**Radio-controlled tracked slope mower: product brief**

**Who needs it**
- Contractors and councils who mow road banks, dykes and orchards.
- These slopes are unsafe for a ride-on mower or a person on foot. The operator should stand clear and steer by radio.

**Mowing**
- 800 mm cut in one pass.
- Cutting height 10 to 200 mm, set from the transmitter, also with 100 N of wet grass clinging underneath.
- Blade tips no faster than 96.5 m/s.
- At least 2 hours of mowing between refills or recharges.

**Travel**
- 6 km/h, with 2,000 W of rated travel power.
- Rated slopes: 35° nose up, and standing on 55° nose down.
- Nominal ground pressure below 15 kPa, for soft banks.

**Size and mass**
- At most 1,650 mm long, 1,500 mm wide and 800 mm high, to fit users' trailers and pass under branches.
- At most 375 kg.

**Safety**
- A stop button on the machine, or a lost radio signal, must stop travel, hold the machine on the slope and shut down the cutter.
- Thrown stones must be kept in at the front, the rear and the sides.

**Environment and interfaces**
- Wet grass, dust, mud, hidden stones and stumps; stored outdoors.
- The main electrical system is 24 V, to suit the chargers users already own.
- Wearing parts must be replaceable with ordinary hand tools.

**Making it**
- 300 machines a year.
- Our trade is sheet-metal work and welded fabrication.
- No moulds or press tools will be made for this product. A small crew welds in jigs.

---

**What a 55° bank asks for**

I take 300 kg as the working mass. Standing nose down on 55°, the machine pulls downhill with 300 × 9.81 × sin 55° = 2.41 kN. A ten-tooth sprocket for a 72 mm track pitch has a pitch radius of 115 mm, so each side must hold 138 N·m. Climbing 35° takes 97 N·m a side before rolling losses.

The length limit settles where the cutter goes. A deck ahead of the tracks takes about 1,000 mm and leaves 650 mm for the tracks, too short to stand on a bank. I put the deck between them. The tracks are 180 mm wide on 1,150 mm centres, leaving 970 mm between their inner edges. The deck is 878 mm over its skids, so 46 mm stays free on each side. The end road wheels stand 770 mm apart, and nominal pressure is 2,943 N / (2 × 0.77 × 0.18 m²) = 10.6 kPa.

**Where the power comes from**

Cutting with batteries alone fails on mass. Two hours at 6.7 kW is 13.4 kWh, about 115 kg of the packs I use. Hydraulic tracks would strand the machine on the bank whenever the engine stalls. So a vertical-shaft petrol engine turns the cutter directly and drives a 2,500 W generator by belt. The generator feeds two 24 V, 20.5 Ah packs and the track motors. The packs alone hold 0.98 kWh, less than half an hour at full travel power.

The engine rides on the deck. If it stood on the frame, the drive to the cutter would have to follow 190 mm of deck travel. The governor is set to 2,200 rpm without load, which gives 92.2 m/s at the blades' outer corners, 400.1 mm from the axis. Two swinging blades fold back when they hit a stone. They are cranked down 25 mm, so their bolt heads pass 11 mm above the cut.

**Tracks that stay on**

Each side has a 1,000 W brushless motor with a 22:1 planetary gearbox: 65 N·m rated, 195 peak, 139 rpm. At 720 mm of track a turn that is 6.0 km/h. The motor's 20 N·m spring brake gives 440 N·m at the sprocket. The gearbox locates the shaft, and a 6206 bearing outboard shares the track's pull. That bearing floats 2 mm either way in its housing, so it doesn't fight the gearbox lengthwise.

Peak torque pulls the track with 1.7 kN, and with the slack run nearly loose the idler feels at most twice that, 3.4 kN. Its die spring stands at 5.6 mm × 628 N/mm = 3.5 kN, so the idler gives way to a stone but just holds against the drive, by 3%. Springs vary more than that, so each preload is to be set by measured force. After 10 mm of recoil it meets a stop at 9.8 kN. That bends the 30 mm sprocket shaft, over a span of about 130 mm, to some 120 MPa. The middle two of the four road wheels share a rocker and follow bumps.

**Lifting the deck level**

A deck on one hinge would tilt as it rises. Here four bell cranks carry it by short links, a tie bar joins the two cranks on each side, and one actuator pushes each tie bar. About 76 mm of stroke covers the full range in some 10 seconds. Two 30 mm posts guide the deck.

The links lean most at the highest cut, and there the actuators work hardest. The deck moves 3.8 mm for each millimetre of stroke. With an estimated 83 kg of deck, the 100 N of clinging grass and about 300 N of post friction, each actuator needs 1,214 × 3.8 / 2 = 2.3 kN of its 3 kN. Its self-locking screw holds the height.

A cross shaft would keep the sides level mechanically, but there is no room for one. At the highest cut the generator's top reaches the rear cranks' axis, and the engine's barrel crosses the front one. The control board compares the actuators' Hall sensors instead, and short acetal guide liners let the posts lean slightly.

**Shapes a welding shop can make**

The frame is 50 × 50 × 2.5 mm square tube in S235, sawn and drilled. Sloping legs join the rails above the deck to the track beams, which are folded from 3 mm plate. Crush tubes stand wherever M10 bolts cross the frame. Brackets, ribs and lugs are laser-cut. The folded shell of the battery box and its lid are 1.5 mm DC01, and their bends stiffen them. The opening in the box's floor is 0.4 mm larger each way than the welded battery cradle, which would jam in a hole of its own size. Cranks, links and blade bar are S355. Sprockets and blades are hardened 42CrMo4.

At 300 a year the wheel rims are spun over a mandrel, which needs no press tool. Their hubs are bored after welding, so heat can't spoil the bearing seats. The 9 litre tank is two folded halves, seam welded, with a 12 × 3 mm strip welded on edge inside its front.

I buy the engine, generator, gearmotors, actuators, tracks, bearings, batteries, motor driver, radio, switches and latches.

**Leads, stopping and access**

The packs feed the motor driver through a 200 A fuse, a 300 A main switch and a contactor, in 35 mm² cable. Each track motor has one cable with 16 mm² cores. Leads to the deck hang free with slack for its travel. Every lead to the controller case ends on a socket or post in its walls, so the case unplugs and lifts off the batteries.

The stop button or a lost signal drops the contactor, cuts the lift, closes both track brakes and earths the ignition. Rubber flaps at front and rear, and steel sides, reach 5 mm below the blades.

Assembly starts with the welded frame. The tank, wheels, idlers and drives follow. Each track goes on with its idler screwed back, before the outer bearing plate closes the sprocket. Cranks and post guides are bolted to the rails next. The finished deck comes up from below and hangs on its links. Then come the actuators, box, batteries, controller, lid and bumper. Blades and belt guards come off from below, and a track change needs 40 mm of slack at the tension screw.

**Check against the brief**

- Cut 800 mm: met, though each track flattens a 180 mm strip of uncut grass beside it.
- Height 10 to 200 mm: met. Raising the extra 100 N is to be tested, since the post friction is an estimate. At 10 mm the skids clear the ground by only 5 mm, so rough ground needs a higher setting.
- Tip speed: 92.2 m/s of the allowed 96.5 at the set 2,200 rpm without load, but the governor's overshoot isn't known yet. At 2,300 rpm, 4 rpm more would pass the limit. No governor is that steady, and the engine speeds up when its load falls away. The lower setting leaves 103 rpm for that and costs at least 4% of the power. Every governor is to be tested, and set lower if it overshoots further.
- Two hours: about 3 by calculation, at 2.7 l/h and full load; to be tested.
- 6 km/h and 2,000 W: met on the level.
- 35° nose up: missed as a continuous climb. If the mass reaches 335 kg, rated torque pulls 1,134 N, or 0.345 of the weight. Less 0.05 for rolling, that is about 17°. Steeper climbs use peak torque for short spells. At 35° the tracks also need a grip of tan 35° = 0.70, to be tested on wet grass; if they slip, the winch's rope must pull too. I estimate that the machine rears at 44°, hence the 35° rating; to be tested. At the 375 kg limit, which the changes in this list may use up, the gearmotors must give (0.574 + 0.05) × 3,679 N × 0.115 m / 2 = 132 N·m a side continuously, climbing slower, but still no more than 195 at peak, or the idlers give way; their mass and fit are to be worked out. They hang behind the rear wheels, so more weight there lowers the 44°, which must be worked out again.
- 55° nose down: the brakes hold 440 N·m against 138. The track's grip on the bank and the machine's balance are to be tested. Rubber lugs won't find the needed grip of tan 55° = 1.43 on wet grass, so this is missed until a rope holds the machine from a winch at the top of the bank, which must lock at a stop or a lost signal. The rope's eye on the frame is to be worked out.
- Ground pressure below 15 kPa: met, 10.6 kPa, or 11.9 at 335 kg and 13.3 at 375.
- Size: met, 1,455 × 1,330 × 704 mm over latches, tracks and stop button, within 1,650 × 1,500 × 800.
- Mass: 300 kg is the working figure, but I estimate nearer 335; both are under 375, to be weighed. That leaves 40 kg for the rope's eye, the cutter brake, the hatch cover, the fan's hood, the lid's strips and the gearmotors' added weight together.
- Stopping: travel and ignition are cut at once. The cutter's stop is missed: it has no brake and runs down by itself; its time is to be tested. It needs a spring brake on the engine's flywheel, held off by the stop circuit, since pulley and cutter fill the shaft's lower end; its torque and its fit under the shroud are to be worked out.
- Thrown stones: flaps and sides are in place; to be tested.
- Wet grass, dust, mud and outdoor storage: missed until a cover closes the 476 × 202 mm hatch in the box's rear wall, a hood keeps rain out of the fan grille in its side, and rubber strips cover the gaps under the lid's edges: 4 mm at the front, and 2 mm at the rear with a 20 × 14 mm notch below it.
- Hidden stones and stumps: the blades fold back, but a stump more than 11 mm above the cut meets their bolt heads; what the crankshaft then bears is to be worked out.
- 24 V: met for drive and lift. Whether users' chargers suit lithium packs and the 10 A socket isn't shown; the buyer must be asked for their type and current. The engine's starter keeps its own 12 V battery.
- Hand tools: met for blades, belt, tracks and batteries. Wheel bearings and pressed bushes would need a press, so wheels, idlers, rollers, cranks and guide bushes are sold with theirs fitted, which meets the need for them too. That leaves the bogies' pivot bushes and the sprockets' outer bearings. I estimate 5 kN to draw one, and an M12 screw puller gives that at 0.2 × 0.012 m × 5,000 N = 12 N·m. A new bearing goes on with a sleeve and a nut on an M10 stud in the shaft's tapped end, at 0.2 × 0.010 m × 5,000 N = 10 N·m. The puller, sleeve, stud and nut come with the machine.
- No moulds or press tools: met. Embossed diamonds in the tank's front would need a forming tool in the turret press, so the welded strip stiffens it instead.
- 300 a year with a small crew: not shown; the welding hours per machine are to be worked out.

Two more things remain open. The engine's lubrication on the rated slopes and the gearbox bearing's share of the 9.8 kN recoil load need their suppliers' word.

The model that follows doesn't have the rope's eye, the cutter brake, the stronger gearmotors, the hatch cover, the fan's hood or the lid's strips yet. Together with the winch, they hold up its release.

design.py (build123d, millimetres) builds the pieces and their assembly, and ends with product, the parts list, where each made piece names the folder of its shop programs. Its other words: bodies: what moves as one, the first standing still; joins: how the copies of a body hold; joints: a tree, each at 0 in the pose drawn; stops: copies that meet at the end of a range; loops: pins that close a linkage; couples: gears, screws, belts and cables; followers: pushed along until they touch; rolls: how it runs on the floor; springs: their two ends; cables: drawn only; order: each copy with the way it comes from, and how far; show: about six seconds of the product at work; along: threaded on before the wire is fixed; yearly: how many are made in a year; spec: the ratings, loads, sizes and flows of such a product; drives: what moves each axis; tools: tool points with their payload. Part 1 of 4:

FILE: design.py
"""Radio-controlled tracked slope mower with an 800 mm cut.

x is to the machine's right, y forward, z up; y = 0 is the middle of the track beams."""
from math import acos, asin, atan2, cos, degrees, hypot, pi, radians, sin, tan

from build123d import *


# ---- Tracks and wheels. u is measured outward from the middle of a track.
TRACK_X, TRACK_W, TRACK_PITCH, TRACK_LINKS = 575, 180, 72, 42
BAND, LUG_H, HORN_H, HORN_GAP, WINDOW = 14, 18, 22, 28, (20, 38)
LUG = [(19, -8), (40, -8), (62, -25), (84, -25), (84, -9), (68, -9), (47, 8), (47, 25), (33, 25), (33, 8), (19, 8)]
SHOULDER, SIPES = 70, range(26, 69, 7)  # where the lugs slope off to the edge, and their fine grooves
WHEEL_R, WHEEL_Y, BOGIE_Y, PIVOT_Z = 65, 385, 118, 150
WHEEL_Z = BAND + LUG_H + WHEEL_R
SPROCKET_Y, AXLE_Z, SPROCKET_R, SPROCKET_TEETH, TOOTH_H = -551, 231, 106, 10, 13
CORD = SPROCKET_TEETH * TRACK_PITCH / (2 * pi) - SPROCKET_R  # depth of the track's steel cords
IDLER_Y, IDLER_R, DISC_T = 586, 106, 15  # with a track that has run in by 0.5%; a new one holds the idler 8 further back
CARRIER_Y, CARRIER_Z, CARRIER_R, CARRIER_W = -37, 326, 38, 24
HUB_L, HUB_D, DISH_U, DISH_W, DISH_T, DISH_BEND = 112, 55, 28, 24, 2.5, 5.5
AXLE_D, AXLE_THREAD, AXLE_TAP, PIVOT_THREAD = 20, 10, 24, 12
WHEEL_BEARING, CARRIER_BEARING, SPROCKET_BEARING = (20, 47, 14), (12, 28, 8), (30, 62, 16)  # 6204, 6001 and 6206, all 2RS
SLIP, PRESS, ACETAL_GRIP = 0.05, 0.05, 0.08  # play of a ground shaft in its bush; grip on a bush; grip of acetal on a bearing
SEAT_GRIP, SHAFT_GRIP = 0.02, 0.014  # of a bearing's N7 seat in steel, and of a k6 shaft in its bore
BEAM_W, BEAM_T, BEAM_BEND, BEAM_TOP, BEAM_L, CHEEK_Z, EAR_Z = 130, 3, 4, 188, 796, 130, 66
BEAM_IN = BEAM_W - 2 * BEAM_T
BULKHEAD_Z, BULKHEAD_T = 140, 4
PIVOT_BUSH, CRANK_BUSH = (20 + SLIP, 24, 20, 30, 2), (25, 30, 10, 38, 2)  # bore, outside, length, flange, its thickness
ROCKER_U, ROCKER_T, ROCKER_SWING = 67.75, 6, 9
FORK_U, FORK_T, FORK_L, FORK_BACK, FORK_H, IDLER_HUB_L = 34, 6, 147, 10, 78, 56
DISC_PCD, DISC_BORE, IDLER_FLANGE, SPROCKET_FLANGE = 78, 56, 6, 8
TENSION_Y, TENSION_PLATE, COLLAR_T, TENSION_TUBE, TENSION_BORE, TENSION_THREAD = (178, 385), 15, 12, 50, 41, 16
TENSION_TUBE_Y, TENSION_TUBE_L = TENSION_Y[0] + TENSION_PLATE / 2, 208
SPRING_FREE, SPRING_PRELOAD, SPRING_D, SPRING_BORE, SPRING_GUIDE = 100, 5.6, 40, 20, 19  # JIS B 5012 die spring, for a 41 bore and a 19 rod
SPRING_L = SPRING_FREE - SPRING_PRELOAD
SEAT_Y, SEAT_T, SEAT_SPIGOT = 227, 6, 32
CAGE_THREAD, CAGE_TAP, CAGE_POCKET = 6, 20, (11, 30)  # the screw that holds the spring's preload, set from where it first bears
ROD_Y = SEAT_Y + SEAT_T + SPRING_L
RECOIL, SLACKEN, TAKE_UP = 10, 40, 10  # the idler gives on its spring, and is screwed back to change a track or forward as it wears
ROD_STEM = SPRING_L - SEAT_SPIGOT - RECOIL
GUIDE_PIN_Y, GUIDE_PIN_D, ROD_SLOT = 346, 10, 10.4
ROD_SLOT_ENDS = (GUIDE_PIN_Y - ROD_Y - TAKE_UP, GUIDE_PIN_Y - ROD_Y + SLACKEN + RECOIL + 1)
STAND_U, STAND_T, CARRIER_THREAD = 48, 6, 6
BRACKET_U, BRACKET_T, DRIVE_PLATE_T, DRIVE_PLATE_R = 46, 10, 6, 85
DRIVE_BOLTS = [(y, z) for y in (-434, -376, -295, -237, -170) for z in (250, 290)]
HOUSING_D, HOUSING_PCD, GEARBOX_PCD, GEARBOX_PILOT, GEAR_RATIO = 84, 108, 110, 70, 22
SHAFT_D, SPROCKET_HUB_L, SPROCKET_KEY = 30, 70, (8, 7, 56)  # key to DIN 6885
KEYWAY = {30: 18.3, 25.4: 15.7, 19: 12.3}  # how far a hub's keyway reaches from the axis: DIN 6885, and ANSI B17.1 for the inch shaft
SET_SCREW, SET_SCREW_U, BEARING_FLOAT, BEARING_PLAY = 6, 22, 2, 0.03  # the outer bearing slides either way in its housing
MOTOR_FACE = TRACK_X - BRACKET_U - BRACKET_T - DRIVE_PLATE_T
GEARBOX_L, MOTOR_L, BRAKE_L, MOTOR_D = 96, 150, 52, 136

# ---- Frame
TUBE, TUBE_WALL = 50, 2.5
TUBE_R, CRUSH_D, CRUSH_WALL, CRUSH_HOLE = 2.4 * TUBE_WALL, 15.88, 2.5, 16  # 5/8 inch tube
RAIL_X, RAIL_Z, RAIL_REAR, RAIL_FRONT, FRONT_Y = 381, 426, -355, 520, 632
FRONT_X = RAIL_X - (FRONT_Y - RAIL_FRONT)
RAIL_TOP, RAIL_IN, RAIL_OUT = RAIL_Z + TUBE / 2, RAIL_X - TUBE / 2, RAIL_X + TUBE / 2
SPARE_HOLE_Y, RAIL_TOP_HOLES, FRONT_HOLE_X, SMALL_HOLE = 395, (425, 500), 171, 6
LEG_Y, LEG_ANGLE, LEG_TOP, LEG_FOOT_Z = 330, 21, (395, 438), 132
LEG_L = (LEG_TOP[1] - LEG_FOOT_Z) / cos(radians(LEG_ANGLE))
LEG_NOTCHES = [(RAIL_OUT - LEG_TOP[0], RAIL_Z - TUBE / 2 - LEG_TOP[1], -1), (TRACK_X - BEAM_W / 2 - LEG_TOP[0], BEAM_TOP - LEG_TOP[1], 1)]
MOUNT_X, MOUNT_Z, MOUNT_T = 368, (345, 505), 10
BUMPER_Y, BUMPER_D, BUMPER_WALL, BUMPER_X, BUMPER_END, BUMPER_ANGLE, BUMPER_BEND = 730, 28, 2, 590, 122, 60, 70
BUMPER_Z = RAIL_TOP - BUMPER_D / 2
HOOP_D, HOOP_X, HOOP_H, HOOP_ANGLE = 27, 369, 167, 56
HOOP_TOP_X = HOOP_X - HOOP_H / tan(radians(HOOP_ANGLE))
TAB_X, TAB_T, TAB_BOLTS = 222, 6, (-18, 18)

# ---- Deck lift
LIFT_X, CRANK_Y, CRANK_T, PIN_D, PIN_THREAD = 345, (-105, 264), 10, 12, 10
LINK_T, LINK_BUSH_D, LINK_PLAY = 8, 14, 0.5
CRANK_SPAN = CRANK_Y[1] - CRANK_Y[0]
CRANK_UP = Vector(100, 0).rotate(Axis.Z, 55)
CRANK_DOWN = Vector(185, 0).rotate(Axis.Z, 207)  # the long arm
CUT_HEIGHT, CUT_LOW, CUT_HIGH = 135, 10, 200
DECK_Z, DECK_T, LUG_BACK, LUG_UP = 240, 2, 64, 18
LINK = Vector(-LUG_BACK, DECK_Z + LUG_UP - RAIL_Z) - CRANK_DOWN
TIE, TIE_WALL, TIE_END, TIE_SLOT = 25, 2, 14, (11, 50)
ACTUATOR_Y, ACTUATOR_Z, ACTUATOR_L, ACTUATOR_EYE, ACTUATOR_STAND_T, FORK_LUG_T = -231, 586, 386, 25, 15, 6
TAIL_PIN_L = 45  # shoulder of the screw on which an actuator's tail eye turns
POST_X, POST_Y, POST_D, POST_TOP, POST_FOOT_T, POST_THREAD, POST_TAP = 308, 48, 30, 600, 10, 16, 30
GUIDE_X, GUIDE_W, GUIDE_T, GUIDE_Z, GUIDE_TOP_T, GUIDE_BOLTS = 338, 130, 3, (345, 456), 8, (-40, 40)
GUIDE_BUSH, GUIDE_SINK = (45, 123, 74, 10, 60), (11, 6)  # body, length, flange, its thickness, bolt circle; the counterbores in it
GUIDE_BORE, CAP_SEAT, GUIDE_SHIM = 34, (42, 6), 2
LINER, LINER_GRIP = (POST_D + 0.4, 38, 30), 0.1  # bore, outside and length

# ---- Deck and cutter
CUTTER_Y, CUT_W, DECK_X, DECK_ARC, DECK_FRONT, DECK_REAR, RIM_Z, MOUTH_Z = 134, 800, 414, 700, 668, -330, 130, 205
DECK_SAG = DECK_ARC - (DECK_ARC**2 - DECK_X**2) ** 0.5
SIDE_T, SKID_W = 3, 28
SIDE_X, SIDE_L, UNDER_DECK = DECK_X - SIDE_T, DECK_FRONT - DECK_REAR - 2 * DECK_SAG, DECK_Z - DECK_T
FLAPS, FLAP_T, SKIRT_PITCH, SKIRT_Z, STRIP_H = 5, 5, 4.8, 222, 30
SEAT_PLATE_T, GENERATOR_Y, GENERATOR_BOLT, ENGINE_BOLT, BELT_TAKE_UP = 6, -153, 60, (118, 66), 12
GENERATOR_R, JACK_Y, JACK_H, JACK_T, JACK_THREAD = 66, -56, 16, 8, 8
DECK_RIB_Y, DECK_RIB_T, DECK_RIB_H, RIB_TOE, KNEE_Y, KNEE_X = 230, 5, 40, 8, 0, 108
POST_FOOT = (60, 80)
ENGINE_Z = DECK_Z + SEAT_PLATE_T
CRANKSHAFT_D, CRANKSHAFT_KEY, CRANKSHAFT_END, SHOULDER_Z = 25.4, 6.35, 176, 232  # 1 inch shaft with a 7/16-20 UNF end
BELT_Z, PULLEY_Z, PULLEY_R = 220, 211, (70, 38)  # section XPA belt
GUARD_X, GUARD_Z, GUARD_Y, GUARD_SCREWS = 78, 193, (-235, 215), [(x, y) for x in (-93, 93) for y in (-190, 100, 172)]
BLADE_R, BLADE_W, BLADE_T, BLADE_DROP, BLADE_CRANK, BLADE_BEVEL = 250, 60, 5, 25, (40, 72), 30
BLADE_L = round(((CUT_W / 2) ** 2 - (BLADE_W / 2) ** 2) ** 0.5) - BLADE_R
BLADE_Z, BLADE_EDGE, BLADE_BUSH_D, BLADE_THREAD = CUT_HEIGHT + BLADE_DROP, 80, 24, 16
BAR_Z, BAR_T, BAR_BOLT_R = BLADE_Z + BLADE_T + 0.5, 8, 38

# ---- Rear box
SHEET, SHEET_BEND, WALL_T, HATCH_T = 1.5, 1.5, 2, 2
BOX_X, BOX_REAR, BOX_FRONT, BOX_FOOT, SEAM_Z, LID_Z = 468, -692, RAIL_REAR - MOUNT_T, 141, 315, 680
CHAMFER_Y, CHAMFER_Z, LIP_Z, LID_X, LID_SIDE = -587, 629, 598, 469.5, 18
LID_REAR, FLOOR_Z = BOX_REAR - SHEET, SEAM_Z + WALL_T
LID_SLOPE = atan2(LID_Z - CHAMFER_Z, CHAMFER_Y - LID_REAR)
NOTCH_X, NOTCH_Z = 217, 210
SEAM_SCREWS = [(x, y) for x in (-450, 450) for y in (-610, -510, -410)]
HATCH_Z, HATCH, HATCH_OPENING = 456, (506, 238), (476, 202)
HATCH_HOLES = [(123 * i, 110 * k) for i in range(-2, 3) for k in (-1, 0, 1) if k or abs(i) == 2]
HINGE_X, HINGE_Y, HINGE_Z, HINGE_SCREW, LID_SWING = 394, BOX_FRONT + 4, 650, (16, 14), 105
STRUT_FOOT, STRUT_HEAD, STRUT_EYE, STRUT_BOSS, STRUT_LUG_T = Vector(0, -640, 530), Vector(0, -449, 658), 10, 15, 12
WALL_RIB_Z, WALL_RIB = 526, (20, 5)
LATCH_X, LATCH_Z, LATCH_OUT, LATCH_PIN, LATCH_SCREW, KEEPER_SCREW = 287, 528, 12, (10, 20), (19, 508), (9, 613)
HANDLE_SPAN, HANDLE_DOWN, HANDLE_GAP, COAX_X, COAX_HOLE = 120, 48, 32, 43, 5
GASKET, GASKET_DOWN, GASKET_SQUEEZE = (12, 90, 3), 9, 0.6
STOP_AT, BUTTON_AT, METER_AT, STOP_GUARD_SCREWS = (-177, -468), (-247, -472), (-317, -470), [(-35, 18), (35, 18)]
VENT_AT, FAN_HOLES, FILTER_HOLES, SOCKET_AT, SWITCH_AT = (-433, 450), 71.5, 82.5, (-540, 449), (-612, 454)  # 80 and 92 mm fan sizes
ACTUATOR_GLAND, ENGINE_GLAND, EARTH_GLAND, GENERATOR_GLAND = (426, 480), (305, 480), (305, 365), (245, 342)
GLANDS = [(s * x, z) for x, z in (ACTUATOR_GLAND, ENGINE_GLAND) for s in (-1, 1)] + [EARTH_GLAND]
CRADLE_X, CRADLE_Y, CRADLE_Z, CRADLE_L, CASE_Z = 205, -564, 200, 220, 409
BATTERY, BATTERY_PITCH, TERMINAL = (77, 181, 170), 96, (27, 80, 12)  # x, y and height of its terminals
TRAY_Z = CRADLE_Z + SHEET
BATTERY_TOP = TRAY_Z + BATTERY[2]
CRADLE_FLANGE, TRAY_LIP, NEST_SCREW_X, NEST_T, NEST_PLAY, PAD_T, PAD_GAP = 28, 25, 156, 8, 1.6, 12, 8
HOLD_DOWN, HOLD_DOWN_L, HOLD_DOWN_X, HOLD_DOWN_LUG, CHARGE_LEAD_Y = 20, 350, 165, (50, 24, 10), 50
LEAD_Z = BATTERY_TOP + 8
CASE, CASE_Y, CASE_T, CASE_SCREWS = (416, 226, 109.5), CRADLE_Y, SHEET, [(x, y) for x in (-188, 188) for y in (-70, 70)]
CASE_FANS, CASE_LID_SCREW_Z = (-116, 116), 92
FLOOR_HOLES = [(x, SPROCKET_Y) for x in (-350, 350)]
# Units on the floor of the box: middle, and the screws about it
FUSE_AT, FUSE_SCREWS = (310, -484), [(0, -8), (0, 8)]  # the starter's on the right, the packs' on the left
REGULATOR_AT, REGULATOR_SCREWS = (262, CRADLE_Y), [(-30, 0), (30, 0)]
CHARGE_FUSE_AT = (-402, -440)
# Units in the controller case, from its middle
DRIVER_AT, DRIVER_SCREWS = (0, -25), [(x, y) for x in (-80, 80) for y in (-45, 45)]
CONTACTOR_AT, CONTACTOR_SCREWS, CONTACTOR_STUD = (-85, 80), [(-32, 0), (32, 0)], 13
CONTROL_FUSE_AT = (-32, 82)
BUSBAR, BUSBAR_X, PLUS_Y, MINUS_Y, SIGNAL_Y = (20, 3), CONTACTOR_AT[0] + CONTACTOR_STUD, 15, -62, -50  # the last three are the driver's terminals
BOARD_AT, BOARD, BOARD_HOLES, STANDOFF_H = (80, 72), (180, 72, 1.6), [(x, y) for x in (-85, 85) for y in (-31, 31)], 10
PLUGS = {"supply": (-83, 2), "contactor": (-83, -20), "left actuator": (-61, -29), "right actuator": (-25, -29), "engine": (11, -29), "lid": (47, -29), "driver": (83, -12), "fans": (83, 10)}
SUPPLY_PITCH, PLUG_H = 7.62, {name: 7 if name in ("contactor", "lid", "driver", "fans") else 12 for name in PLUGS}
# Fittings in the walls of the case: y and height in its ends, and height in its front
LUG_Z, STUD, STUD_REACH = 54, 4, 26
MOTOR_PORT, PLUS_PORT, MINUS_PORT, FAN_PORT = (SPROCKET_Y - CASE_Y, 32), (92, LUG_Z), (-92, LUG_Z), (-92, 42)
LOOM_Z = {"left actuator": 47, "right actuator": 47, "engine": 71, "lid": 71}
SOCKET_IN, LOOM_PLUG_L, MOTOR_PLUG_L = 12, 30, 75
TANK, TANK_FOOT_X, TANK_FOOT_T, FILLER_Y, BREATHER_X = (540, 146, 124), 200, 12, 20, 215  # 9 litres
OUTLET_H, TAP_BARB, TAP_TAIL, TAP_BORE, PICK_UP, PICK_UP_X = 14, 32, (26, 22), 4, (20, 30), -200
TANK_Y, TANK_Z = RAIL_REAR + TANK[1] / 2, RAIL_TOP + TANK_FOOT_T
TAP_AT = Vector(0, TANK_Y + FILLER_Y, TANK_Z - OUTLET_H)
PICK_UP_AT = Vector(PICK_UP_X, TANK_Y + FILLER_Y, TANK_Z + SHEET + PICK_UP[0] / 2)

LOW = (Align.CENTER, Align.CENTER, Align.MIN)
HIGH = (Align.CENTER, Align.CENTER, Align.MAX)


def polygon(points):
    """A sketch through (x, y) or (x, y, corner radius)."""
    area = sum(a[0] * b[1] - a[1] * b[0] for a, b in zip(points, points[1:] + points[:1]))
    with BuildSketch() as s:
        Polygon(*[p[:2] for p in (points if area > 0 else points[::-1])], align=None)
        for x, y, r in [p for p in points if len(p) == 3]:
            fillet(s.vertices().sort_by_distance((x, y, 0))[0], r)
    return s.sketch


def mirrored(half):
    """The whole outline from its right half."""
    return half + [(-p[0], *p[1:]) for p in half[::-1] if p[0]]


def folded(points, t, r):
    """Section of bent sheet: one face runs through the points, and the metal lies to the left."""
    face = [Vector(*p) for p in points]
    runs = [(b - a).normalized() for a, b in zip(face, face[1:])]
    near, far = [], []
    for p, a, b in zip(face, runs[:1] + runs, runs + runs[-1:]):
        q = p + Vector(-a.Y - b.Y, a.X + b.X) * (t / (1 + a.dot(b)))
        turn = a.cross(b).Z
        radii = ([], []) if abs(turn) < 1e-6 else ([r + t], [r]) if turn > 0 else ([r], [r + t])
        near.append((p.X, p.Y, *radii[0]))
        far.append((q.X, q.Y, *radii[1]))
    return polygon(near + far[::-1])


def wrap(circles, grow=0):
    """The line of a taut belt round circles (x, y, r), which are listed anticlockwise."""
    pairs = list(zip(circles, circles[1:] + circles[:1]))
    normals = [atan2(b[1] - a[1], b[0] - a[0]) - acos((a[2] - b[2]) / hypot(b[0] - a[0], b[1] - a[1])) for a, b in pairs]
    rim = lambda c, angle: (c[0] + (c[2] + grow) * cos(angle), c[1] + (c[2] + grow) * sin(angle))
    edges = []
    for (a, b), before, after in zip(pairs, normals[-1:] + normals, normals):
        middle = before + (after - before) % (2 * pi) / 2
        edges += [Edge.make_three_point_arc(rim(a, before), rim(a, middle), rim(a, after)), Edge.make_line(rim(a, after), rim(b, after))]
    return Wire(edges)


def hull(circles, grow=0):
    return Face(wrap(circles, grow))


def ring_of(diameter, count, start=0):
    return [(diameter / 2 * cos(radians(start) + 2 * pi * k / count), diameter / 2 * sin(radians(start) + 2 * pi * k / count)) for k in range(count)]


def square_of(side):
    return ring_of(side * 2**0.5, 4, 45)


def turned(profile):
    """A round piece about z, from its half section (r, z)."""
    with BuildPart() as p:
        revolve(Plane.XZ * polygon(profile), Axis.Z)
    return p.part


def sleeve(bore, outside, length, edge=0.5):
    """A ring from z = 0 up, with its edges broken."""
    a, b = bore / 2, outside / 2
    return turned([(a + edge, 0), (b - edge, 0), (b, edge), (b, length - edge), (b - edge, length), (a + edge, length), (a, length - edge), (a, edge)])


def tapped_bar(d, length, thread, depth):
    """A bar from z = 0 up, with a tapped hole in each end."""
    core = (thread - COARSE[thread]) / 2
    drilled = depth + 3 * COARSE[thread]
    end = [(0, drilled + core * tan(radians(31))), (core, drilled), (core, depth), (thread / 2, depth), (thread / 2, 0), (d / 2 - 1, 0), (d / 2, 1)]
    return turned(end + [(r, length - z) for r, z in end[::-1]])


def box_tube(length, start=0, end=0, size=TUBE, wall=TUBE_WALL):
    """Square tube along x from 0, its ends mitred about z."""
    with BuildPart() as p:
        with BuildSketch(Plane.YZ.offset(-size)):
            RectangleRounded(size, size, 2.4 * wall)
            RectangleRounded(size - 2 * wall, size - 2 * wall, 1.4 * wall, mode=Mode.SUBTRACT)
        extrude(amount=length + 2 * size)
        a, b = size * tan(radians(start)), size * tan(radians(end))
        extrude(polygon([(-a, -size), (length - b, -size), (length + b, size), (a, size)]), size, both=True, mode=Mode.INTERSECT)
    return p.part


def plate(outline, t, holes=()):
    """A flat piece from z = 0 up, with round holes (x, y, d)."""
    with BuildPart() as p:
        extrude(outline, t, dir=(0, 0, 1))
        for x, y, d in holes:
            with Locations((x, y, t)):
                Hole(d / 2)
    return p.part


def oblong(w, h, r=2):
    return polygon(mirrored([(w / 2, -h / 2, r), (w / 2, h / 2, r)]))


def tray(w, l, h, t, ends=None, flange=0):
    """An open box folded from one blank, its floor on z = 0; the walls at +x and -x are `ends` high and may have an outward flange."""
    ends, zone = ends or h, 2 * t
    across = [(w / 2, 0), (w / 2, ends - t), (w / 2 + flange, ends - t)] if flange else [(w / 2, 0), (w / 2, ends)]
    with BuildPart() as p:
        extrude(Plane.XZ * folded([(-x, z) for x, z in across[::-1]] + across, t, t), l / 2 - zone, both=True)
        extrude(Plane.YZ * folded([(-l / 2, h), (-l / 2, 0), (l / 2, 0), (l / 2, h)], t, t), w / 2 - zone, both=True)
        with Locations((0, l / 2 - t / 2, zone + t), (0, t / 2 - l / 2, zone + t)):
            Box(w - 2 * t - 0.4, t, h - zone - t, align=LOW)
    return p.part


def studs(spots, d=12):
    """A terminal or socket at each (point, direction) on a bought unit."""
    return [Solid.make_cylinder(d / 2, STUD + 3, Plane(Vector(point) - Vector(way) * 3, z_dir=way)) for point, way in spots]


COARSE = {3: 0.5, 4: 0.7, 5: 0.8, 6: 1, 8: 1.25, 10: 1.5, 12: 1.75, 16: 2}
CLEAR = {3: 3.4, 4: 4.5, 5: 5.5, 6: 6.6, 8: 9, 10: 11, 12: 13.5, 16: 17.5}
CLINCH = {4: (5.4, 7.9, 2), 5: (6.4, 8.7, 2), 6: (8.7, 11, 4)}
GROMMET_HOLE, FLOOR_HOLE, GLAND_THREAD, LARGE_THREAD = 22, 28, 20, 32


# ================================================================ Frame
def make_rail():
    with BuildPart() as p:
        add(box_tube(RAIL_FRONT - RAIL_REAR, end=-22.5))
        holes = [(y, CRANK_BUSH[0]) for y in CRANK_Y] + [(POST_Y + y, CRUSH_HOLE) for y in GUIDE_BOLTS] + [(SPARE_HOLE_Y, 14)]
        for y, d in holes:
            with Locations(Plane.XZ * Pos(y - RAIL_REAR, 0)):
                Hole(d / 2)
        with Locations(*[(y - RAIL_REAR, 0) for y in RAIL_TOP_HOLES]):
            Hole(SMALL_HOLE / 2)
    return p.part


def make_corner_tube():
    return box_tube((FRONT_Y - RAIL_FRONT) * 2**0.5, 22.5, -22.5)


def make_front_tube():
    with BuildPart() as p:
        add(box_tube(2 * FRONT_X, 22.5, -22.5))
        with Locations(*[(FRONT_X + s * TAB_X + x, 0) for s in (-1, 1) for x in TAB_BOLTS]):
            Hole(CRUSH_HOLE / 2)
        with Locations(*[Plane.ZX.offset(TUBE / 2) * Pos(0, FRONT_X + s * FRONT_HOLE_X) for s in (-1, 1)]):
            Hole(SMALL_HOLE / 2, 2 * TUBE_WALL)
    return p.part


def make_rear_tube():
    with BuildPart() as p:
        add(box_tube(2 * RAIL_IN))
        with Locations((RAIL_IN - TANK_FOOT_X, 0), (RAIL_IN + TANK_FOOT_X, 0)):
            Hole(CRUSH_HOLE / 2)
    return p.part


def make_crush_tube():
    """Welded through the frame and dressed flush wherever an M10 bolt crosses it"""
    with BuildPart() as p:
        Cylinder(CRUSH_D / 2, TUBE)
        Hole(CRUSH_D / 2 - CRUSH_WALL)
    return p.part


def make_leg():
    """Notched to lap the rail at its head and the track beam at its foot; the notches keep the cutter's radius"""
    with BuildPart() as p:
        add(box_tube(LEG_L, LEG_ANGLE, LEG_ANGLE))
        with BuildSketch(Plane.XY.rotated((0, 0, 90 - LEG_ANGLE))):
            with Locations(*[(x + way * TUBE, z - way * TUBE) for x, z, way in LEG_NOTCHES]):
                RectangleRounded(2 * TUBE, 2 * TUBE, TUBE_R)
        extrude(amount=TUBE, both=True, mode=Mode.SUBTRACT)
    return p.part


def make_track_beam():
    """A channel, open downward, with an ear for each end wheel."""
    half = BEAM_W / 2
    side = [(BEAM_L / 2, BEAM_TOP + 1), (BEAM_L / 2, BEAM_TOP - 12), (WHEEL_Y + 42, EAR_Z, 20), (WHEEL_Y - 28, EAR_Z, 20), (WHEEL_Y - 95, CHEEK_Z, 30)]
    with BuildPart() as p:
        extrude(Plane.XZ * folded([(half, EAR_Z - 1), (half, BEAM_TOP), (-half, BEAM_TOP), (-half, EAR_Z - 1)], BEAM_T, BEAM_BEND), BEAM_L, both=True)
        extrude(Plane.YZ * polygon(mirrored(side)), BEAM_W, both=True, mode=Mode.INTERSECT)
        with BuildSketch(Plane.YZ):
            with Locations((-WHEEL_Y, WHEEL_Z), (WHEEL_Y, WHEEL_Z)):
                Circle(CLEAR[AXLE_THREAD] / 2)
            with Locations((0, PIVOT_Z)):
                Circle(PIVOT_BUSH[1] / 2 + 0.5)
        extrude(amount=BEAM_W, both=True, mode=Mode.SUBTRACT)
    return p.part


def make_bulkhead():
    """Closes the beam's section where a leg meets it"""
    return plate(polygon(mirrored([(BEAM_IN / 2, BULKHEAD_Z), (BEAM_IN / 2, BEAM_TOP - BEAM_T, BEAM_BEND)])), BULKHEAD_T)


def make_pivot_tube():
    return sleeve(PIVOT_BUSH[1], 36, BEAM_IN)


def make_drive_bracket():
    """Stands on the beam and takes the ten bolts of a drive plate."""
    with BuildSketch() as outline:
        add(polygon([(-BEAM_L / 2, BEAM_TOP), (-140, BEAM_TOP), (-140, 310, 25), (-455, 310, 10), (-455, 232, 10)]))
        with Locations((-325, 218), (-220, 218)):
            SlotOverall(85, 30, mode=Mode.SUBTRACT)
        for (a, _), (b, _) in zip(DRIVE_BOLTS[::2], DRIVE_BOLTS[2::2]):
            with Locations(((a + b) / 2, 271)):
                SlotOverall(54, b - a - 32, rotation=90, mode=Mode.SUBTRACT)
    return plate(outline.sketch, BRACKET_T, [(y, z, 10) for y, z in DRIVE_BOLTS])


def make_carrier_stand():
    foot = BEAM_TOP - CARRIER_Z
    return plate(polygon(mirrored([(35, foot), (12, 14, 13)])), STAND_T, [(0, 0, CLEAR[CARRIER_THREAD])])


def tension_plate(t, hole):
    return plate(polygon(mirrored([(34, BEAM_TOP - AXLE_Z), (34, 34, 33)])), t, [(0, 0, hole)])


def make_tension_nut_plate():
    return tension_plate(TENSION_PLATE, TENSION_THREAD)


def make_tension_collar():
    return tension_plate(COLLAR_T, TENSION_TUBE + 0.4)


def make_tension_tube():
    with BuildPart() as p:
        Cylinder(TENSION_TUBE / 2, TENSION_TUBE_L, align=LOW)
        Hole(TENSION_BORE / 2)
        with Locations(Plane.YZ * Pos(0, GUIDE_PIN_Y - TENSION_TUBE_Y)):
            Hole(GUIDE_PIN_D / 2)
    return p.part


def make_box_mount():
    """Closes the rail's end and carries the rear box"""
    middle = sum(MOUNT_Z) / 2
    return plate(oblong(76, MOUNT_Z[1] - MOUNT_Z[0] + 36, 8), MOUNT_T, [(0, z - middle, 10) for z in MOUNT_Z])


def make_actuator_stand():
    foot = RAIL_TOP - ACTUATOR_Z
    return plate(polygon([(-72, foot), (38, foot), (14, 18, 14), (-12, 18, 14)]), ACTUATOR_STAND_T, [(0, 0, PIN_D)])


# ================================================================ Bumper
def bent_tube(points, d):
    with BuildPart() as p:
        with BuildLine() as path:
            FilletPolyline(*points, radius=BUMPER_BEND)
        with BuildSketch(Plane(points[0], z_dir=Vector(points[1]) - Vector(points[0]))):
            Circle(d / 2)
            Circle(d / 2 - BUMPER_WALL, mode=Mode.SUBTRACT)
        sweep(path=path.line)
    return p.part


BUMPER_WAY = Vector(1, 0).rotate(Axis.Z, -BUMPER_ANGLE)
BUMPER_TIP = Vector(BUMPER_X, 0) + BUMPER_WAY * BUMPER_END
BUMPER_PATH = [(-BUMPER_TIP.X, BUMPER_TIP.Y, 0), (-BUMPER_X, 0, 0), (BUMPER_X, 0, 0), (BUMPER_TIP.X, BUMPER_TIP.Y, 0)]
HOOP_PATH = [(-HOOP_X, 0, 0), (-HOOP_TOP_X, HOOP_H, 0), (HOOP_TOP_X, HOOP_H, 0), (HOOP_X, 0, 0)]


def make_bumper_bar():
    return bent_tube(BUMPER_PATH, BUMPER_D)


def make_bumper_hoop():
    """Both ends are coped to sit on the bar."""
    with BuildPart() as p:
        add(bent_tube(HOOP_PATH, HOOP_D))
        Cylinder(BUMPER_D / 2 + 0.04, 3 * HOOP_X, rotation=(0, 90, 0), mode=Mode.SUBTRACT)
    return p.part


def make_shield():
    foot = 4
    return plate(polygon(mirrored([(HOOP_X - foot / tan(radians(HOOP_ANGLE)), foot), (HOOP_TOP_X, HOOP_H, BUMPER_BEND)])), SHEET)


def make_bumper_tab():
    outline = polygon(mirrored([(35, -22, 10), (35, BUMPER_Y - FRONT_Y + 8, 3)]))
    return plate(outline, TAB_T, [(x, 0, CLEAR[10]) for x in TAB_BOLTS])


def make_tube_plug():
    r = BUMPER_D / 2
    return turned([(0, -14), (r - BUMPER_WALL - 1, -14), (r - BUMPER_WALL + 0.3, -12), (r - BUMPER_WALL + 0.3, 0), (r, 0), (r, 5, 4), (0, 6)])


# ================================================================ Undercarriage
TRACK_RUN = [(SPROCKET_Y, AXLE_Z, SPROCKET_R), (-WHEEL_Y, WHEEL_Z, WHEEL_R), (WHEEL_Y, WHEEL_Z, WHEEL_R), (IDLER_Y, AXLE_Z, IDLER_R), (CARRIER_Y, CARRIER_Z, CARRIER_R)]


def track_places(shift):
    """One place a pitch on the track's inner face, with z outward; shift 0 is at a sprocket tooth."""
    cords = wrap(TRACK_RUN, CORD)
    first = cords.param_at_point((SPROCKET_Y - SPROCKET_R - CORD, AXLE_Z, 0))
    for k in range(TRACK_LINKS):
        s = (first + (k + shift) / TRACK_LINKS) % 1
        point, run = cords.position_at(s), cords.tangent_at(s)
        out = Vector(0, run.Y, -run.X)
        yield Plane(Vector(0, point.X, point.Y) - out * CORD, (1, 0, 0), out).location


def make_track():
    """Rubber track 180 x 72 x 42: tread lugs outside, and a steel link with two guide horns between the sprocket windows."""
    with BuildPart() as link:
        for turn in (0, 180):
            extrude(Plane.XY.offset(BAND + LUG_H).rotated((0, 0, turn)) * polygon(LUG), LUG_H + 5, dir=(0, 0, -1), taper=-14)
        top = BAND + LUG_H
        crown = [point for x in SIPES for point in ((x - 1, top), (x, top - 1), (x + 1, top))] + [(SHOULDER, top), (TRACK_W / 2 - 1, BAND + 2), (TRACK_W / 2 - 1, 0)]
        extrude(Plane.XZ * polygon(mirrored(crown)), TRACK_PITCH, both=True, mode=Mode.INTERSECT)
        with Locations((0, 0, BAND - 2)):
            Box(WINDOW[0], 22, 6, align=LOW)
        for s in (-1, 1):
            with BuildSketch(Plane.XY.offset(3)):
                with Locations((s * (HORN_GAP / 2 + 6), 0)):
                    Rectangle(12, 28)
            with BuildSketch(Plane.XY.offset(-HORN_H)):
                with Locations((s * (HORN_GAP / 2 + 6), 0)):
                    Rectangle(7, 12)
            loft()
    with BuildPart() as p:
        extrude(Plane.YZ * hull(TRACK_RUN, BAND), TRACK_W / 2, both=True)
        extrude(Plane.YZ * hull(TRACK_RUN), TRACK_W / 2, both=True, mode=Mode.SUBTRACT)
        with Locations(*track_places(0)):
            Box(*WINDOW, 2 * BAND + 4, mode=Mode.SUBTRACT)
        with Locations(*track_places(0.5)):
            add(link.part)
        split(bisect_by=Plane.XY)
    return p.part


def bearing_hub(outside, length, bearing, grip=SEAT_GRIP):
    """A hub about z = 0 with a seat and a shoulder for a bearing in each end; outside is its outer line from the top down."""
    seat, half = (bearing[1] - grip) / 2, length / 2
    inside = [(bearing[1] / 2 + 0.5, half), (seat, half - 0.5 - grip / 2), (seat, half - bearing[2]), (bearing[1] / 2 - 3, half - bearing[2])]
    return turned(outside + [(r, -z) for r, z in inside] + inside[::-1])


def make_wheel_hub(grip=SEAT_GRIP):
    r, half = HUB_D / 2, HUB_L / 2
    end = [(r - 1, half), (r, half - 1), (r, DISH_U), (r + 1.5, DISH_U)]
    return bearing_hub(end + [(r, -z) for r, z in end[::-1]], HUB_L, WHEEL_BEARING, grip)


def make_wheel_dish():
    """One of the two rims of a road wheel, which run either side of the track's horns."""
    with BuildPart() as p:
        revolve(Plane.XZ * folded([(HUB_D / 2 + 0.2, 0), (WHEEL_R, 0), (WHEEL_R, DISH_W)], DISH_T, DISH_BEND), Axis.Z)
    return p.part


def make_wheel_axle():
    return tapped_bar(AXLE_D, BEAM_IN, AXLE_THREAD, AXLE_TAP)


def make_bogie_axle():
    return tapped_bar(AXLE_D, 2 * ROCKER_U, AXLE_THREAD, AXLE_TAP)


def make_bogie_shaft():
    return tapped_bar(AXLE_D, 2 * ROCKER_U, PIVOT_THREAD, AXLE_TAP)


def make_idler_axle():
    return tapped_bar(AXLE_D, 2 * FORK_U, AXLE_THREAD, AXLE_TAP)


def make_carrier_axle():
    return tapped_bar(CARRIER_BEARING[0], 2 * STAND_U, CARRIER_THREAD, 14)


def make_wheel_spacer():
    return sleeve(AXLE_D + 0.2, 27, (BEAM_IN - HUB_L) / 2)


def make_bogie_spacer():
    return sleeve(AXLE_D + 0.2, 27, ROCKER_U - HUB_L / 2)


def make_carrier_spacer():
    return sleeve(CARRIER_BEARING[0] + 0.2, 16, STAND_U - CARRIER_W / 2, 0.3)


def make_wheel_sleeve():
    """Keeps the inner rings apart, so that the axle's screws don't load the balls"""
    return sleeve(21, 25, HUB_L - 2 * WHEEL_BEARING[2], 0.3)


def make_idler_sleeve():
    return sleeve(21, 25, IDLER_HUB_L - 2 * WHEEL_BEARING[2], 0.3)


def make_carrier_sleeve():
    return sleeve(CARRIER_BEARING[0] + 0.2, 16, CARRIER_W - 2 * CARRIER_BEARING[2], 0.3)


def make_rocker_plate():
    """An inverted V about the bogie's pivot."""
    drop = WHEEL_Z - PIVOT_Z
    with BuildPart() as p:
        for s in (-1, 1):
            extrude(hull([(0, 0, 25), (s * BOGIE_Y, drop, 22)]), ROCKER_T, dir=(0, 0, 1))
        fillet(p.edges().filter_by(Axis.Z).sort_by_distance((0, -27, 0))[0], 8)
        Hole(CLEAR[PIVOT_THREAD] / 2)
        with Locations((-BOGIE_Y, drop), (BOGIE_Y, drop)):
            Hole(CLEAR[AXLE_THREAD] / 2)
    return p.part


def make_carrier_roller():
    half = CARRIER_W / 2
    end = [(CARRIER_R - 2, half), (CARRIER_R, half - 2)]
    return bearing_hub(end + [(r, -z) for r, z in end[::-1]], CARRIER_W, CARRIER_BEARING, ACETAL_GRIP)


DISC_SCREWS = ring_of(DISC_PCD, 4, 45)


def spoked(outline, thread):
    """A disc on five spokes, tapped for the flange of its hub."""
    with BuildPart() as p:
        with BuildSketch():
            add(outline)
            Circle(DISC_BORE / 2 + 0.15, mode=Mode.SUBTRACT)
            with Locations(*DISC_SCREWS):
                Circle(thread / 2, mode=Mode.SUBTRACT)
            for k in range(5):
                SlotArc(Edge.make_circle(72, start_angle=72 * k + 21, end_angle=72 * k + 51), 40, mode=Mode.SUBTRACT)
        extrude(amount=DISC_T)
    return p.part


def make_idler_disc():
    with BuildSketch() as outline:
        Circle(IDLER_R)
    return spoked(outline.sketch, 8)

def make_idler_hub():
    r, half, flange = DISC_BORE / 2, IDLER_HUB_L / 2, DISC_PCD / 2 + 9
    outside = [(r - 1, half), (r, half - 1), (r, -DISC_T / 2), (flange, -DISC_T / 2), (flange, -DISC_T / 2 - IDLER_FLANGE), (r, -DISC_T / 2 - IDLER_FLANGE), (r, 1 - half), (r - 1, -half)]
    with BuildPart() as p:
        add(bearing_hub(outside, IDLER_HUB_L, WHEEL_BEARING))
        with Locations(*DISC_SCREWS):
            Hole(CLEAR[8] / 2)
    return p.part


def make_fork_cheek():
    outline = polygon([(-FORK_L, -FORK_H / 2), (26, -22, 20), (26, 22, 20), (-FORK_L, FORK_H / 2)])
    return plate(outline, FORK_T, [(0, 0, CLEAR[AXLE_THREAD])])


def make_fork_back():
    return plate(polygon(mirrored([(FORK_U, -FORK_H / 2 + 1), (FORK_U, FORK_H / 2 - 1)])), FORK_BACK, [(0, 0, 30.3)])


def make_tension_rod():
    """Slides in the tension tube. Its stem guides the spring and ends the recoil, and a pin in its slot keeps the idler upright"""
    r, body, guide, core = TENSION_BORE / 2 - 0.25, IDLER_Y - FORK_L - ROD_Y, SPRING_GUIDE / 2, (CAGE_THREAD - COARSE[CAGE_THREAD]) / 2
    drilled = CAGE_TAP + 3 * COARSE[CAGE_THREAD]
    tip = [(0, drilled + core * tan(radians(31))), (core, drilled), (core, CAGE_TAP), (CAGE_THREAD / 2, CAGE_TAP), (CAGE_THREAD / 2, 0), (guide - 1, 0), (guide, 1)]
    with BuildPart() as p:
        add(turned([(x, z - ROD_STEM) for x, z in tip] + [(guide, 0), (r - 1, 0), (r, 1), (r, body), (15, body), (15, body + FORK_BACK - 3), (14, body + FORK_BACK - 2), (0, body + FORK_BACK - 2)]))
        with BuildSketch(Plane.YZ):
            with Locations((0, sum(ROD_SLOT_ENDS) / 2)):
                SlotCenterToCenter(ROD_SLOT_ENDS[1] - ROD_SLOT_ENDS[0], ROD_SLOT, rotation=90)
        extrude(amount=TENSION_BORE, both=True, mode=Mode.SUBTRACT)
    return p.part


def make_guide_pin():
    """A spring pin as it sits in its hole."""
    return sleeve(6, GUIDE_PIN_D + PRESS, TENSION_TUBE)


def make_spring_seat():
    """A screw in its pocket draws it toward the rod, so that the spring stands at 3.5 kN, above the drive's peak pull, however the track is set"""
    r, guide, top, bore, (pocket, depth) = TENSION_BORE / 2 - 0.25, SPRING_GUIDE / 2, SEAT_T + SEAT_SPIGOT, CLEAR[CAGE_THREAD] / 2, CAGE_POCKET
    return turned([(pocket / 2, 0), (r - 1, 0), (r, 1), (r, SEAT_T), (guide, SEAT_T), (guide, top - 1), (guide - 1, top), (bore, top), (bore, depth), (pocket / 2, depth)])


def make_recoil_spring():
    with BuildPart() as p:
        Cylinder(SPRING_D / 2, SPRING_L, align=LOW)
        Hole(SPRING_BORE / 2)
    return p.part


def drive_plate(bore, holes):
    """About the sprocket's axis."""
    r, front, foot = DRIVE_PLATE_R, -125 - SPROCKET_Y, 202 - AXLE_Z
    with BuildSketch() as outline:
        Circle(r)
        add(polygon([(0, r), (0, 0), (r * cos(radians(-54)), r * sin(radians(-54))), (110, foot, 20), (front, foot, 8), (front, r, 40)]))
    return plate(outline.sketch, DRIVE_PLATE_T, [(0, 0, bore), *holes, *[(y - SPROCKET_Y, z - AXLE_Z, CLEAR[10]) for y, z in DRIVE_BOLTS]])


def make_bearing_plate():
    return drive_plate(HOUSING_D + 0.3, [(x, y, CLEAR[8]) for x, y in ring_of(HOUSING_PCD, 4)])


def make_motor_plate():
    """The inner twin of the bearing plate"""
    return drive_plate(GEARBOX_PILOT + 0.3, [(x, y, CLEAR[10]) for x, y in ring_of(GEARBOX_PCD, 4, 45)])


RIB_T = 8


def make_plate_rib():
    """Lies flat along the foot of the bearing plate."""
    return plate(polygon([(40, -62), (108, -8, 12), (365, -8), (365, -22), (113, -22, 6), (49, -73)]), RIB_T)


def make_bearing_housing():
    """z = 0 lies on the inner face of the bearing plate; the 6206 floats in it, behind a lip."""
    seat, r, flange, width = (SPROCKET_BEARING[1] + BEARING_PLAY) / 2, HOUSING_D / 2, HOUSING_PCD / 2 + 9, SPROCKET_BEARING[2]
    with BuildPart() as p:
        add(turned([(seat + 1, -10), (flange - 0.5, -10), (flange, -9.5), (flange, 0), (r, 0), (r, width + 1), (r - 1, width + 2), (seat - 2.5, width + 2), (seat - 2.5, width), (seat, width), (seat, -9)]))
        with Locations(*ring_of(HOUSING_PCD, 4)):
            Hole(8 / 2)
    return p.part


def make_sprocket():
    """Ten teeth for the 72 mm pitch"""
    with BuildSketch() as outline:
        Circle(SPROCKET_R)
        with PolarLocations(0, SPROCKET_TEETH):
            add(polygon([(SPROCKET_R - 5, -15), (SPROCKET_R + TOOTH_H, -7, 4), (SPROCKET_R + TOOTH_H, 7, 4), (SPROCKET_R - 5, 15)]))
    return spoked(outline.sketch, 10)


def make_sprocket_hub():
    r, half, flange, bore = DISC_BORE / 2, SPROCKET_HUB_L / 2, DISC_PCD / 2 + 10, SHAFT_D / 2
    back = -DISC_T / 2 - SPROCKET_FLANGE
    with BuildPart() as p:
        add(turned([(bore + 0.5, -half), (r - 1, -half), (r, 1 - half), (r, back), (flange, back), (flange, -DISC_T / 2), (r, -DISC_T / 2), (r, half - 1), (r - 1, half), (bore + 0.5, half), (bore, half - 0.5), (bore, 0.5 - half)]))
        with Locations(*DISC_SCREWS):
            Hole(CLEAR[10] / 2)
        Box(KEYWAY[SHAFT_D], SPROCKET_KEY[0], SPROCKET_HUB_L, align=(Align.MIN, Align.CENTER, Align.CENTER), mode=Mode.SUBTRACT)
        with Locations(Plane.YZ * Pos(0, SET_SCREW_U, r)):
            Hole(SET_SCREW / 2, r - bore)
    return p.part


def make_sprocket_spacer():
    return sleeve(SHAFT_D + 0.2, 38, BRACKET_U + BRACKET_T - BEARING_FLOAT - SPROCKET_HUB_L / 2)


def parallel_key(w, h, length):
    """Lies along z, and stands from x = 0 to h."""
    with BuildPart() as p:
        with BuildSketch(Plane.YZ):
            SlotOverall(length, w, rotation=90)
        extrude(amount=h)
    return p.part


# The gearmotor's parts lie along z, with the mounting face at z = 0 and the shaft toward +z.
SHAFT_MIDDLE = TRACK_X - MOTOR_FACE
SHAFT_END, SHAFT_TAP = SHAFT_MIDDLE + BRACKET_U + BRACKET_T + SPROCKET_BEARING[2], 22
MOTOR_OUTLET = MOTOR_FACE - FLOOR_HOLES[1][0]


def make_gearbox():
    with BuildPart() as p:
        add(turned([(18.1, 6), (GEARBOX_PILOT / 2 - 1, 6), (GEARBOX_PILOT / 2, 5), (GEARBOX_PILOT / 2, 0), (68, 0), (68, -16), (55, -16), (55, 12 - GEARBOX_L), (MOTOR_D / 2, 12 - GEARBOX_L), (MOTOR_D / 2, -GEARBOX_L), (46, -GEARBOX_L), (46, -30), (18.1, -30)]))
        with Locations(*ring_of(GEARBOX_PCD, 4, 45)):
            Cylinder(10 / 2, 16, align=HIGH, mode=Mode.SUBTRACT)
    return p.part


def make_gearbox_output():
    """Planet carrier and keyed shaft, which the gearbox alone locates; its tapped centre takes the fitting tool that draws the outer bearing on."""
    shoulder, end, r = SHAFT_MIDDLE - SPROCKET_HUB_L / 2, SHAFT_END, (SHAFT_D + SHAFT_GRIP) / 2
    with BuildPart() as p:
        add(turned([(0, -46), (12, -46), (12, 6 - GEARBOX_L), (44, 6 - GEARBOX_L), (44, -30.2), (18, -30.2), (18, shoulder), (r, shoulder), (r, end - 1), (r - 1, end), (8, end), (5, end - 5), (5, end - SHAFT_TAP), (0, end - SHAFT_TAP - 3)]))
        with Locations((r - 4, 0, SHAFT_MIDDLE)):
            add(parallel_key(*SPROCKET_KEY), mode=Mode.SUBTRACT)
    return p.part


def make_gearbox_sun():
    return turned([(0, -48), (11, -48), (11, -GEARBOX_L), (7, -GEARBOX_L), (7, -70), (0, -70)])


def make_track_motor():
    """Finned frame with its stator and end shields."""
    top, foot, r = -GEARBOX_L, -GEARBOX_L - MOTOR_L, MOTOR_D / 2
    with BuildPart() as p:
        add(turned([(7.1, top - 1), (40, top - 1), (40, top), (r, top), (r, top - 16), (r - 8, top - 16), (r - 8, foot + 46), (r, foot + 46), (r, foot, 8), (7.1, foot), (7.1, foot + 14), (36, foot + 14), (36, top - 14), (7.1, top - 14)]))
        with BuildSketch(Plane.XY.offset(foot + 46)):
            with PolarLocations(r - 5, 24):
                Rectangle(10, 4)
        extrude(amount=MOTOR_L - 62)
        with Locations(Plane.YZ * Pos(0, -MOTOR_OUTLET, r - 12)):
            Cylinder(14, 18, align=LOW)
    return p.part


def make_motor_rotor():
    top, foot = -GEARBOX_L, -GEARBOX_L - MOTOR_L
    return turned([(0, -70), (7, -70), (7, top - 14.2), (12, top - 14.2), (12, top - 30), (35, top - 30), (35, foot + 30), (12, foot + 30), (12, foot + 14.2), (7, foot + 14.2), (7, foot - 30), (0, foot - 30)])


def make_motor_brake():
    top = -GEARBOX_L - MOTOR_L
    return turned([(0, top - BRAKE_L), (63, top - BRAKE_L, 8), (63, top), (8, top), (8, top - 32), (0, top - 32)])


# ================================================================ Deck lift
def make_crank():
    """Curved bell crank: the short arm goes to the tie bar, the long one to the deck's link."""
    (hy, hz, _), (fy, fz, _), head, foot = CRANK_UP, CRANK_DOWN, 14, 16
    belly = [(hy + head, hz + head, head - 1), (hy + head, 38, 70), (-18, -74, 110), (-100, fz - foot, 110), (fy - foot, fz - foot, foot - 1)]
    back = [(fy - foot, fz + foot, foot - 1), (-94, -64, 70), (20, 54, 60), (hy - head, hz + head, head - 1)]
    return plate(polygon(belly + back), CRANK_T, [(0, 0, CRANK_BUSH[1]), (hy, hz, PIN_D), (fy, fz, PIN_THREAD)])


CRANK_COLLAR = RAIL_IN - LIFT_X - CRANK_T / 2 - CRANK_BUSH[4] - 0.1
CRANK_JOURNAL = CRANK_T + CRANK_BUSH[4] + 0.6


def make_crank_pivot():
    """Goes through the rail as a crush tube; z = 0 lies on the rail's inner face."""
    r, bore, end, tip = (CRANK_BUSH[0] - 0.06) / 2, 16.5 / 2, TUBE - 0.2, -CRANK_COLLAR - CRANK_JOURNAL
    return turned([(bore, tip), (r - 0.5, tip), (r, tip + 0.5), (r, -CRANK_COLLAR), (18, -CRANK_COLLAR), (18, 0), (r, 0), (r, end - 1), (r - 1, end), (bore, end)])


def make_deck_link():
    """Hangs the deck from a crank"""
    return plate(hull([(0, 0, 14), (LINK.length, 0, 14)]), LINK_T, [(0, 0, LINK_BUSH_D), (LINK.length, 0, LINK_BUSH_D)])


def make_link_bush():
    """Its screw clamps it to a crank or a lug, and the link swings on it"""
    r, bore, neck = LINK_BUSH_D / 2 - 0.05, 10.2 / 2, LINK_T + LINK_PLAY
    return turned([(bore, 0), (r - 0.3, 0), (r, 0.3), (r, neck), (11, neck), (11, CRANK_T - 0.3), (10.7, CRANK_T), (bore, CRANK_T)])


def make_tie_bar():
    """Slotted at both ends for the cranks."""
    length = CRANK_SPAN + 2 * TIE_END
    with BuildPart() as p:
        add(box_tube(length, size=TIE, wall=TIE_WALL))
        with BuildSketch():
            with Locations((0, 0), (length, 0)):
                SlotOverall(2 * (TIE_END + TIE_SLOT[1]), TIE_SLOT[0])
        extrude(amount=TIE, both=True, mode=Mode.SUBTRACT)
        with Locations(Plane.XZ * Pos(TIE_END, 0), Plane.XZ * Pos(length - TIE_END, 0)):
            Hole(PIN_D / 2)
    return p.part


def make_fork_lug():
    foot = RAIL_Z + CRANK_UP.Y - ACTUATOR_Z - 4
    return plate(polygon(mirrored([(21, foot, 3), (13, 15, 12)])), FORK_LUG_T, [(0, 0, PIN_D)])


def make_guide_channel():
    """z = 0 is its top; the web's outer face is at x = 0."""
    half, height = GUIDE_W / 2, GUIDE_Z[1] - GUIDE_Z[0]
    with BuildPart() as p:
        extrude(folded([(-56, -half), (0, -half), (0, half), (-56, half)], GUIDE_T, BEAM_BEND), height, dir=(0, 0, -1))
        with Locations(*[Plane.YZ * Pos(y, RAIL_Z - GUIDE_Z[1]) for y in GUIDE_BOLTS]):
            Hole(CLEAR[10] / 2)
    return p.part


def make_guide_plate():
    outline = polygon([(-42, -GUIDE_W / 2, 15), (GUIDE_X - POST_X, -GUIDE_W / 2, 9), (GUIDE_X - POST_X, GUIDE_W / 2, 9), (-42, GUIDE_W / 2, 15)])
    return plate(outline, GUIDE_TOP_T, [(0, 0, GUIDE_BUSH[0] + 0.4), *[(x, y, 6) for x, y in ring_of(GUIDE_BUSH[4], 4, 45)]])


def make_guide_spacer():
    """A washer behind it is the shim: left out or doubled, it sets the guide over its post."""
    return sleeve(CLEAR[10], 22, RAIL_IN - GUIDE_X - GUIDE_SHIM)


def make_guide_bush():
    """Holds the liner at its lower end, near the deck."""
    body, length, flange, t, circle = GUIDE_BUSH
    foot, seat, bore, cap = t - length, LINER[1] / 2, GUIDE_BORE / 2, CAP_SEAT[0] / 2
    outside = [(body / 2 - 1, foot), (body / 2, foot + 1), (body / 2, 0), (flange / 2, 0), (flange / 2, t - 0.5), (flange / 2 - 0.5, t)]
    inside = [(cap, t), (cap, t - CAP_SEAT[1]), (bore, t - CAP_SEAT[1]), (bore, foot + LINER[2]), (seat, foot + LINER[2]), (seat, foot + 0.5), (seat + 0.5, foot)]
    with BuildPart() as p:
        add(turned(outside + inside))
        with Locations(*[(x, y, t) for x, y in ring_of(circle, 4, 45)]):
            CounterBoreHole(CLEAR[6] / 2, GUIDE_SINK[0] / 2, GUIDE_SINK[1])
    return p.part


def make_guide_liner():
    return sleeve(LINER[0], LINER[1] + LINER_GRIP, LINER[2])


def make_post():
    return tapped_bar(POST_D, POST_TOP - DECK_Z - POST_FOOT_T, POST_THREAD, POST_TAP)


def make_post_cap():
    """Lands in the guide bush 7 below the lowest cut."""
    return sleeve(CLEAR[POST_THREAD], 40, 6, 1)


# The actuator's parts lie along y from the tail pin; the motor points to -x.
def tube_spigot(grip):
    """The tube's end, which is pressed into the gear case"""
    return Solid.make_cylinder((34 + grip) / 2, 20, Plane.XZ.offset(-153))


def make_actuator_drive():
    with BuildPart() as p:
        with Locations((0, 82, -8)):
            Box(46, 86, 62)
        fillet(p.edges().filter_by(Axis.Y), 6)
        with Locations((23, 82, -22), (-23, 82, -22)):
            Box(1.6, 86, 1, mode=Mode.SUBTRACT)  # seam of the gear case's cover
        with Locations(*[Plane.YZ * Pos(y, z, 23) for y in (47, 117) for z in (-14, 11)]):
            Cylinder(2.5, 3)
        with Locations(Plane.XZ.offset(-39)):
            Box(42, 42, 3, align=LOW)  # tail plate
            with Locations(*square_of(33)):
                Cylinder(3, 5, align=LOW)
        extrude(Plane.YZ * hull([(0, 0, 13), (30, 0, 13)]), ACTUATOR_EYE / 2 - 0.1, both=True)
        with Locations(Plane.XZ.offset(-125)):
            Cylinder(21, 28, align=HIGH)
        add(tube_spigot(0), mode=Mode.SUBTRACT)
        with Locations(Plane.YZ * Pos(90, -14, -23)):
            add(turned([(0, 0), (22, 0), (22, -12), (27, -12), (27, -104, 5), (9, -104), (9, -110), (0, -110)]))
        with Locations(Plane.YZ):
            Hole(PIN_D / 2 + 0.05)
    return p.part


def make_actuator_tube():
    """With the housing of its two limit switches."""
    with BuildPart() as p:
        with Locations(Plane.XZ.offset(-153)):
            Cylinder(19, 106, align=HIGH)
            with Locations((0, -26)):
                Box(20, 22, 96, align=HIGH)
            Cylinder(13.05, 106, align=HIGH, mode=Mode.SUBTRACT)
        add(tube_spigot(PRESS))
    return p.part


def make_actuator_rod():
    with BuildPart() as p:
        with Locations(Plane.XZ.offset(-ACTUATOR_L - 13)):
            Cylinder(13, 186, align=LOW)
        chamfer(p.edges().filter_by(GeomType.CIRCLE), 2)
        with Locations((TIE - 0.2, ACTUATOR_L, 0), (0.2 - TIE, ACTUATOR_L, 0)):
            Box(TIE, 60, 30, mode=Mode.SUBTRACT)
        with Locations(Plane.YZ * Pos(ACTUATOR_L, 0)):
            Hole(PIN_D / 2 + 0.05)
    return p.part


# ================================================================ Deck and cutter
ENGINE_BOLTS = [(s * ENGINE_BOLT[0], CUTTER_Y + k * ENGINE_BOLT[1]) for s in (-1, 1) for k in (-1, 1)]
GENERATOR_BOLTS = [(x, GENERATOR_Y + y) for x, y in square_of(2 * GENERATOR_BOLT)]
ARC_HALF = degrees(asin(SIDE_X / DECK_ARC))


def engine_openings():
    """Shaft holes, and slots in which the generator slides to tension its belt."""
    with BuildSketch() as s:
        with Locations((0, CUTTER_Y)):
            Circle(30)
        with Locations((0, GENERATOR_Y)):
            SlotCenterToCenter(2 * BELT_TAKE_UP, 40, rotation=90)
        with Locations(*GENERATOR_BOLTS):
            SlotCenterToCenter(2 * BELT_TAKE_UP, CLEAR[8], rotation=90)
        with Locations(*ENGINE_BOLTS):
            Circle(CLEAR[10] / 2)
    return s.sketch


def make_deck_plate():
    with BuildSketch() as outline:
        Rectangle(2 * DECK_X, 2 * DECK_ARC)
        for y in (DECK_FRONT - DECK_ARC, DECK_REAR + DECK_ARC):
            with Locations((0, y)):
                Circle(DECK_ARC, mode=Mode.INTERSECT)
        add(engine_openings(), mode=Mode.SUBTRACT)
    return plate(outline.sketch, DECK_T, [(s * POST_X, POST_Y, CLEAR[POST_THREAD]) for s in (-1, 1)] + [(x, y, CLEAR[5]) for x, y in GUARD_SCREWS])


def make_engine_seat():
    with BuildSketch() as outline:
        add(hull([(0, CUTTER_Y, 150), (-75, GENERATOR_Y - 70, 25), (75, GENERATOR_Y - 70, 25)]))
        add(engine_openings(), mode=Mode.SUBTRACT)
    return plate(outline.sketch, SEAT_PLATE_T, [(x, y, 5) for x, y in GUARD_SCREWS])


def make_deck_side():
    """Its lower edge is folded out as a skid, which also holds the wall off the blades"""
    half, zone = SIDE_L / 2, 3 * SIDE_T
    with BuildPart() as p:
        extrude(Plane.XZ * folded([(0, UNDER_DECK - RIM_Z), (0, 0), (SKID_W, 0)], SIDE_T, SIDE_T), half, both=True)
        extrude(polygon([(0, -half), (zone, -half), (SKID_W, 30 - half, 10), (SKID_W, half - 30, 10), (zone, half), (0, half)]), UNDER_DECK, mode=Mode.INTERSECT)
    return p.part


# A rib ends in a toe that props the side wall down to the blades, and stays 13 clear of their tips.
TOE_Z = CUT_HEIGHT + 2 - UNDER_DECK
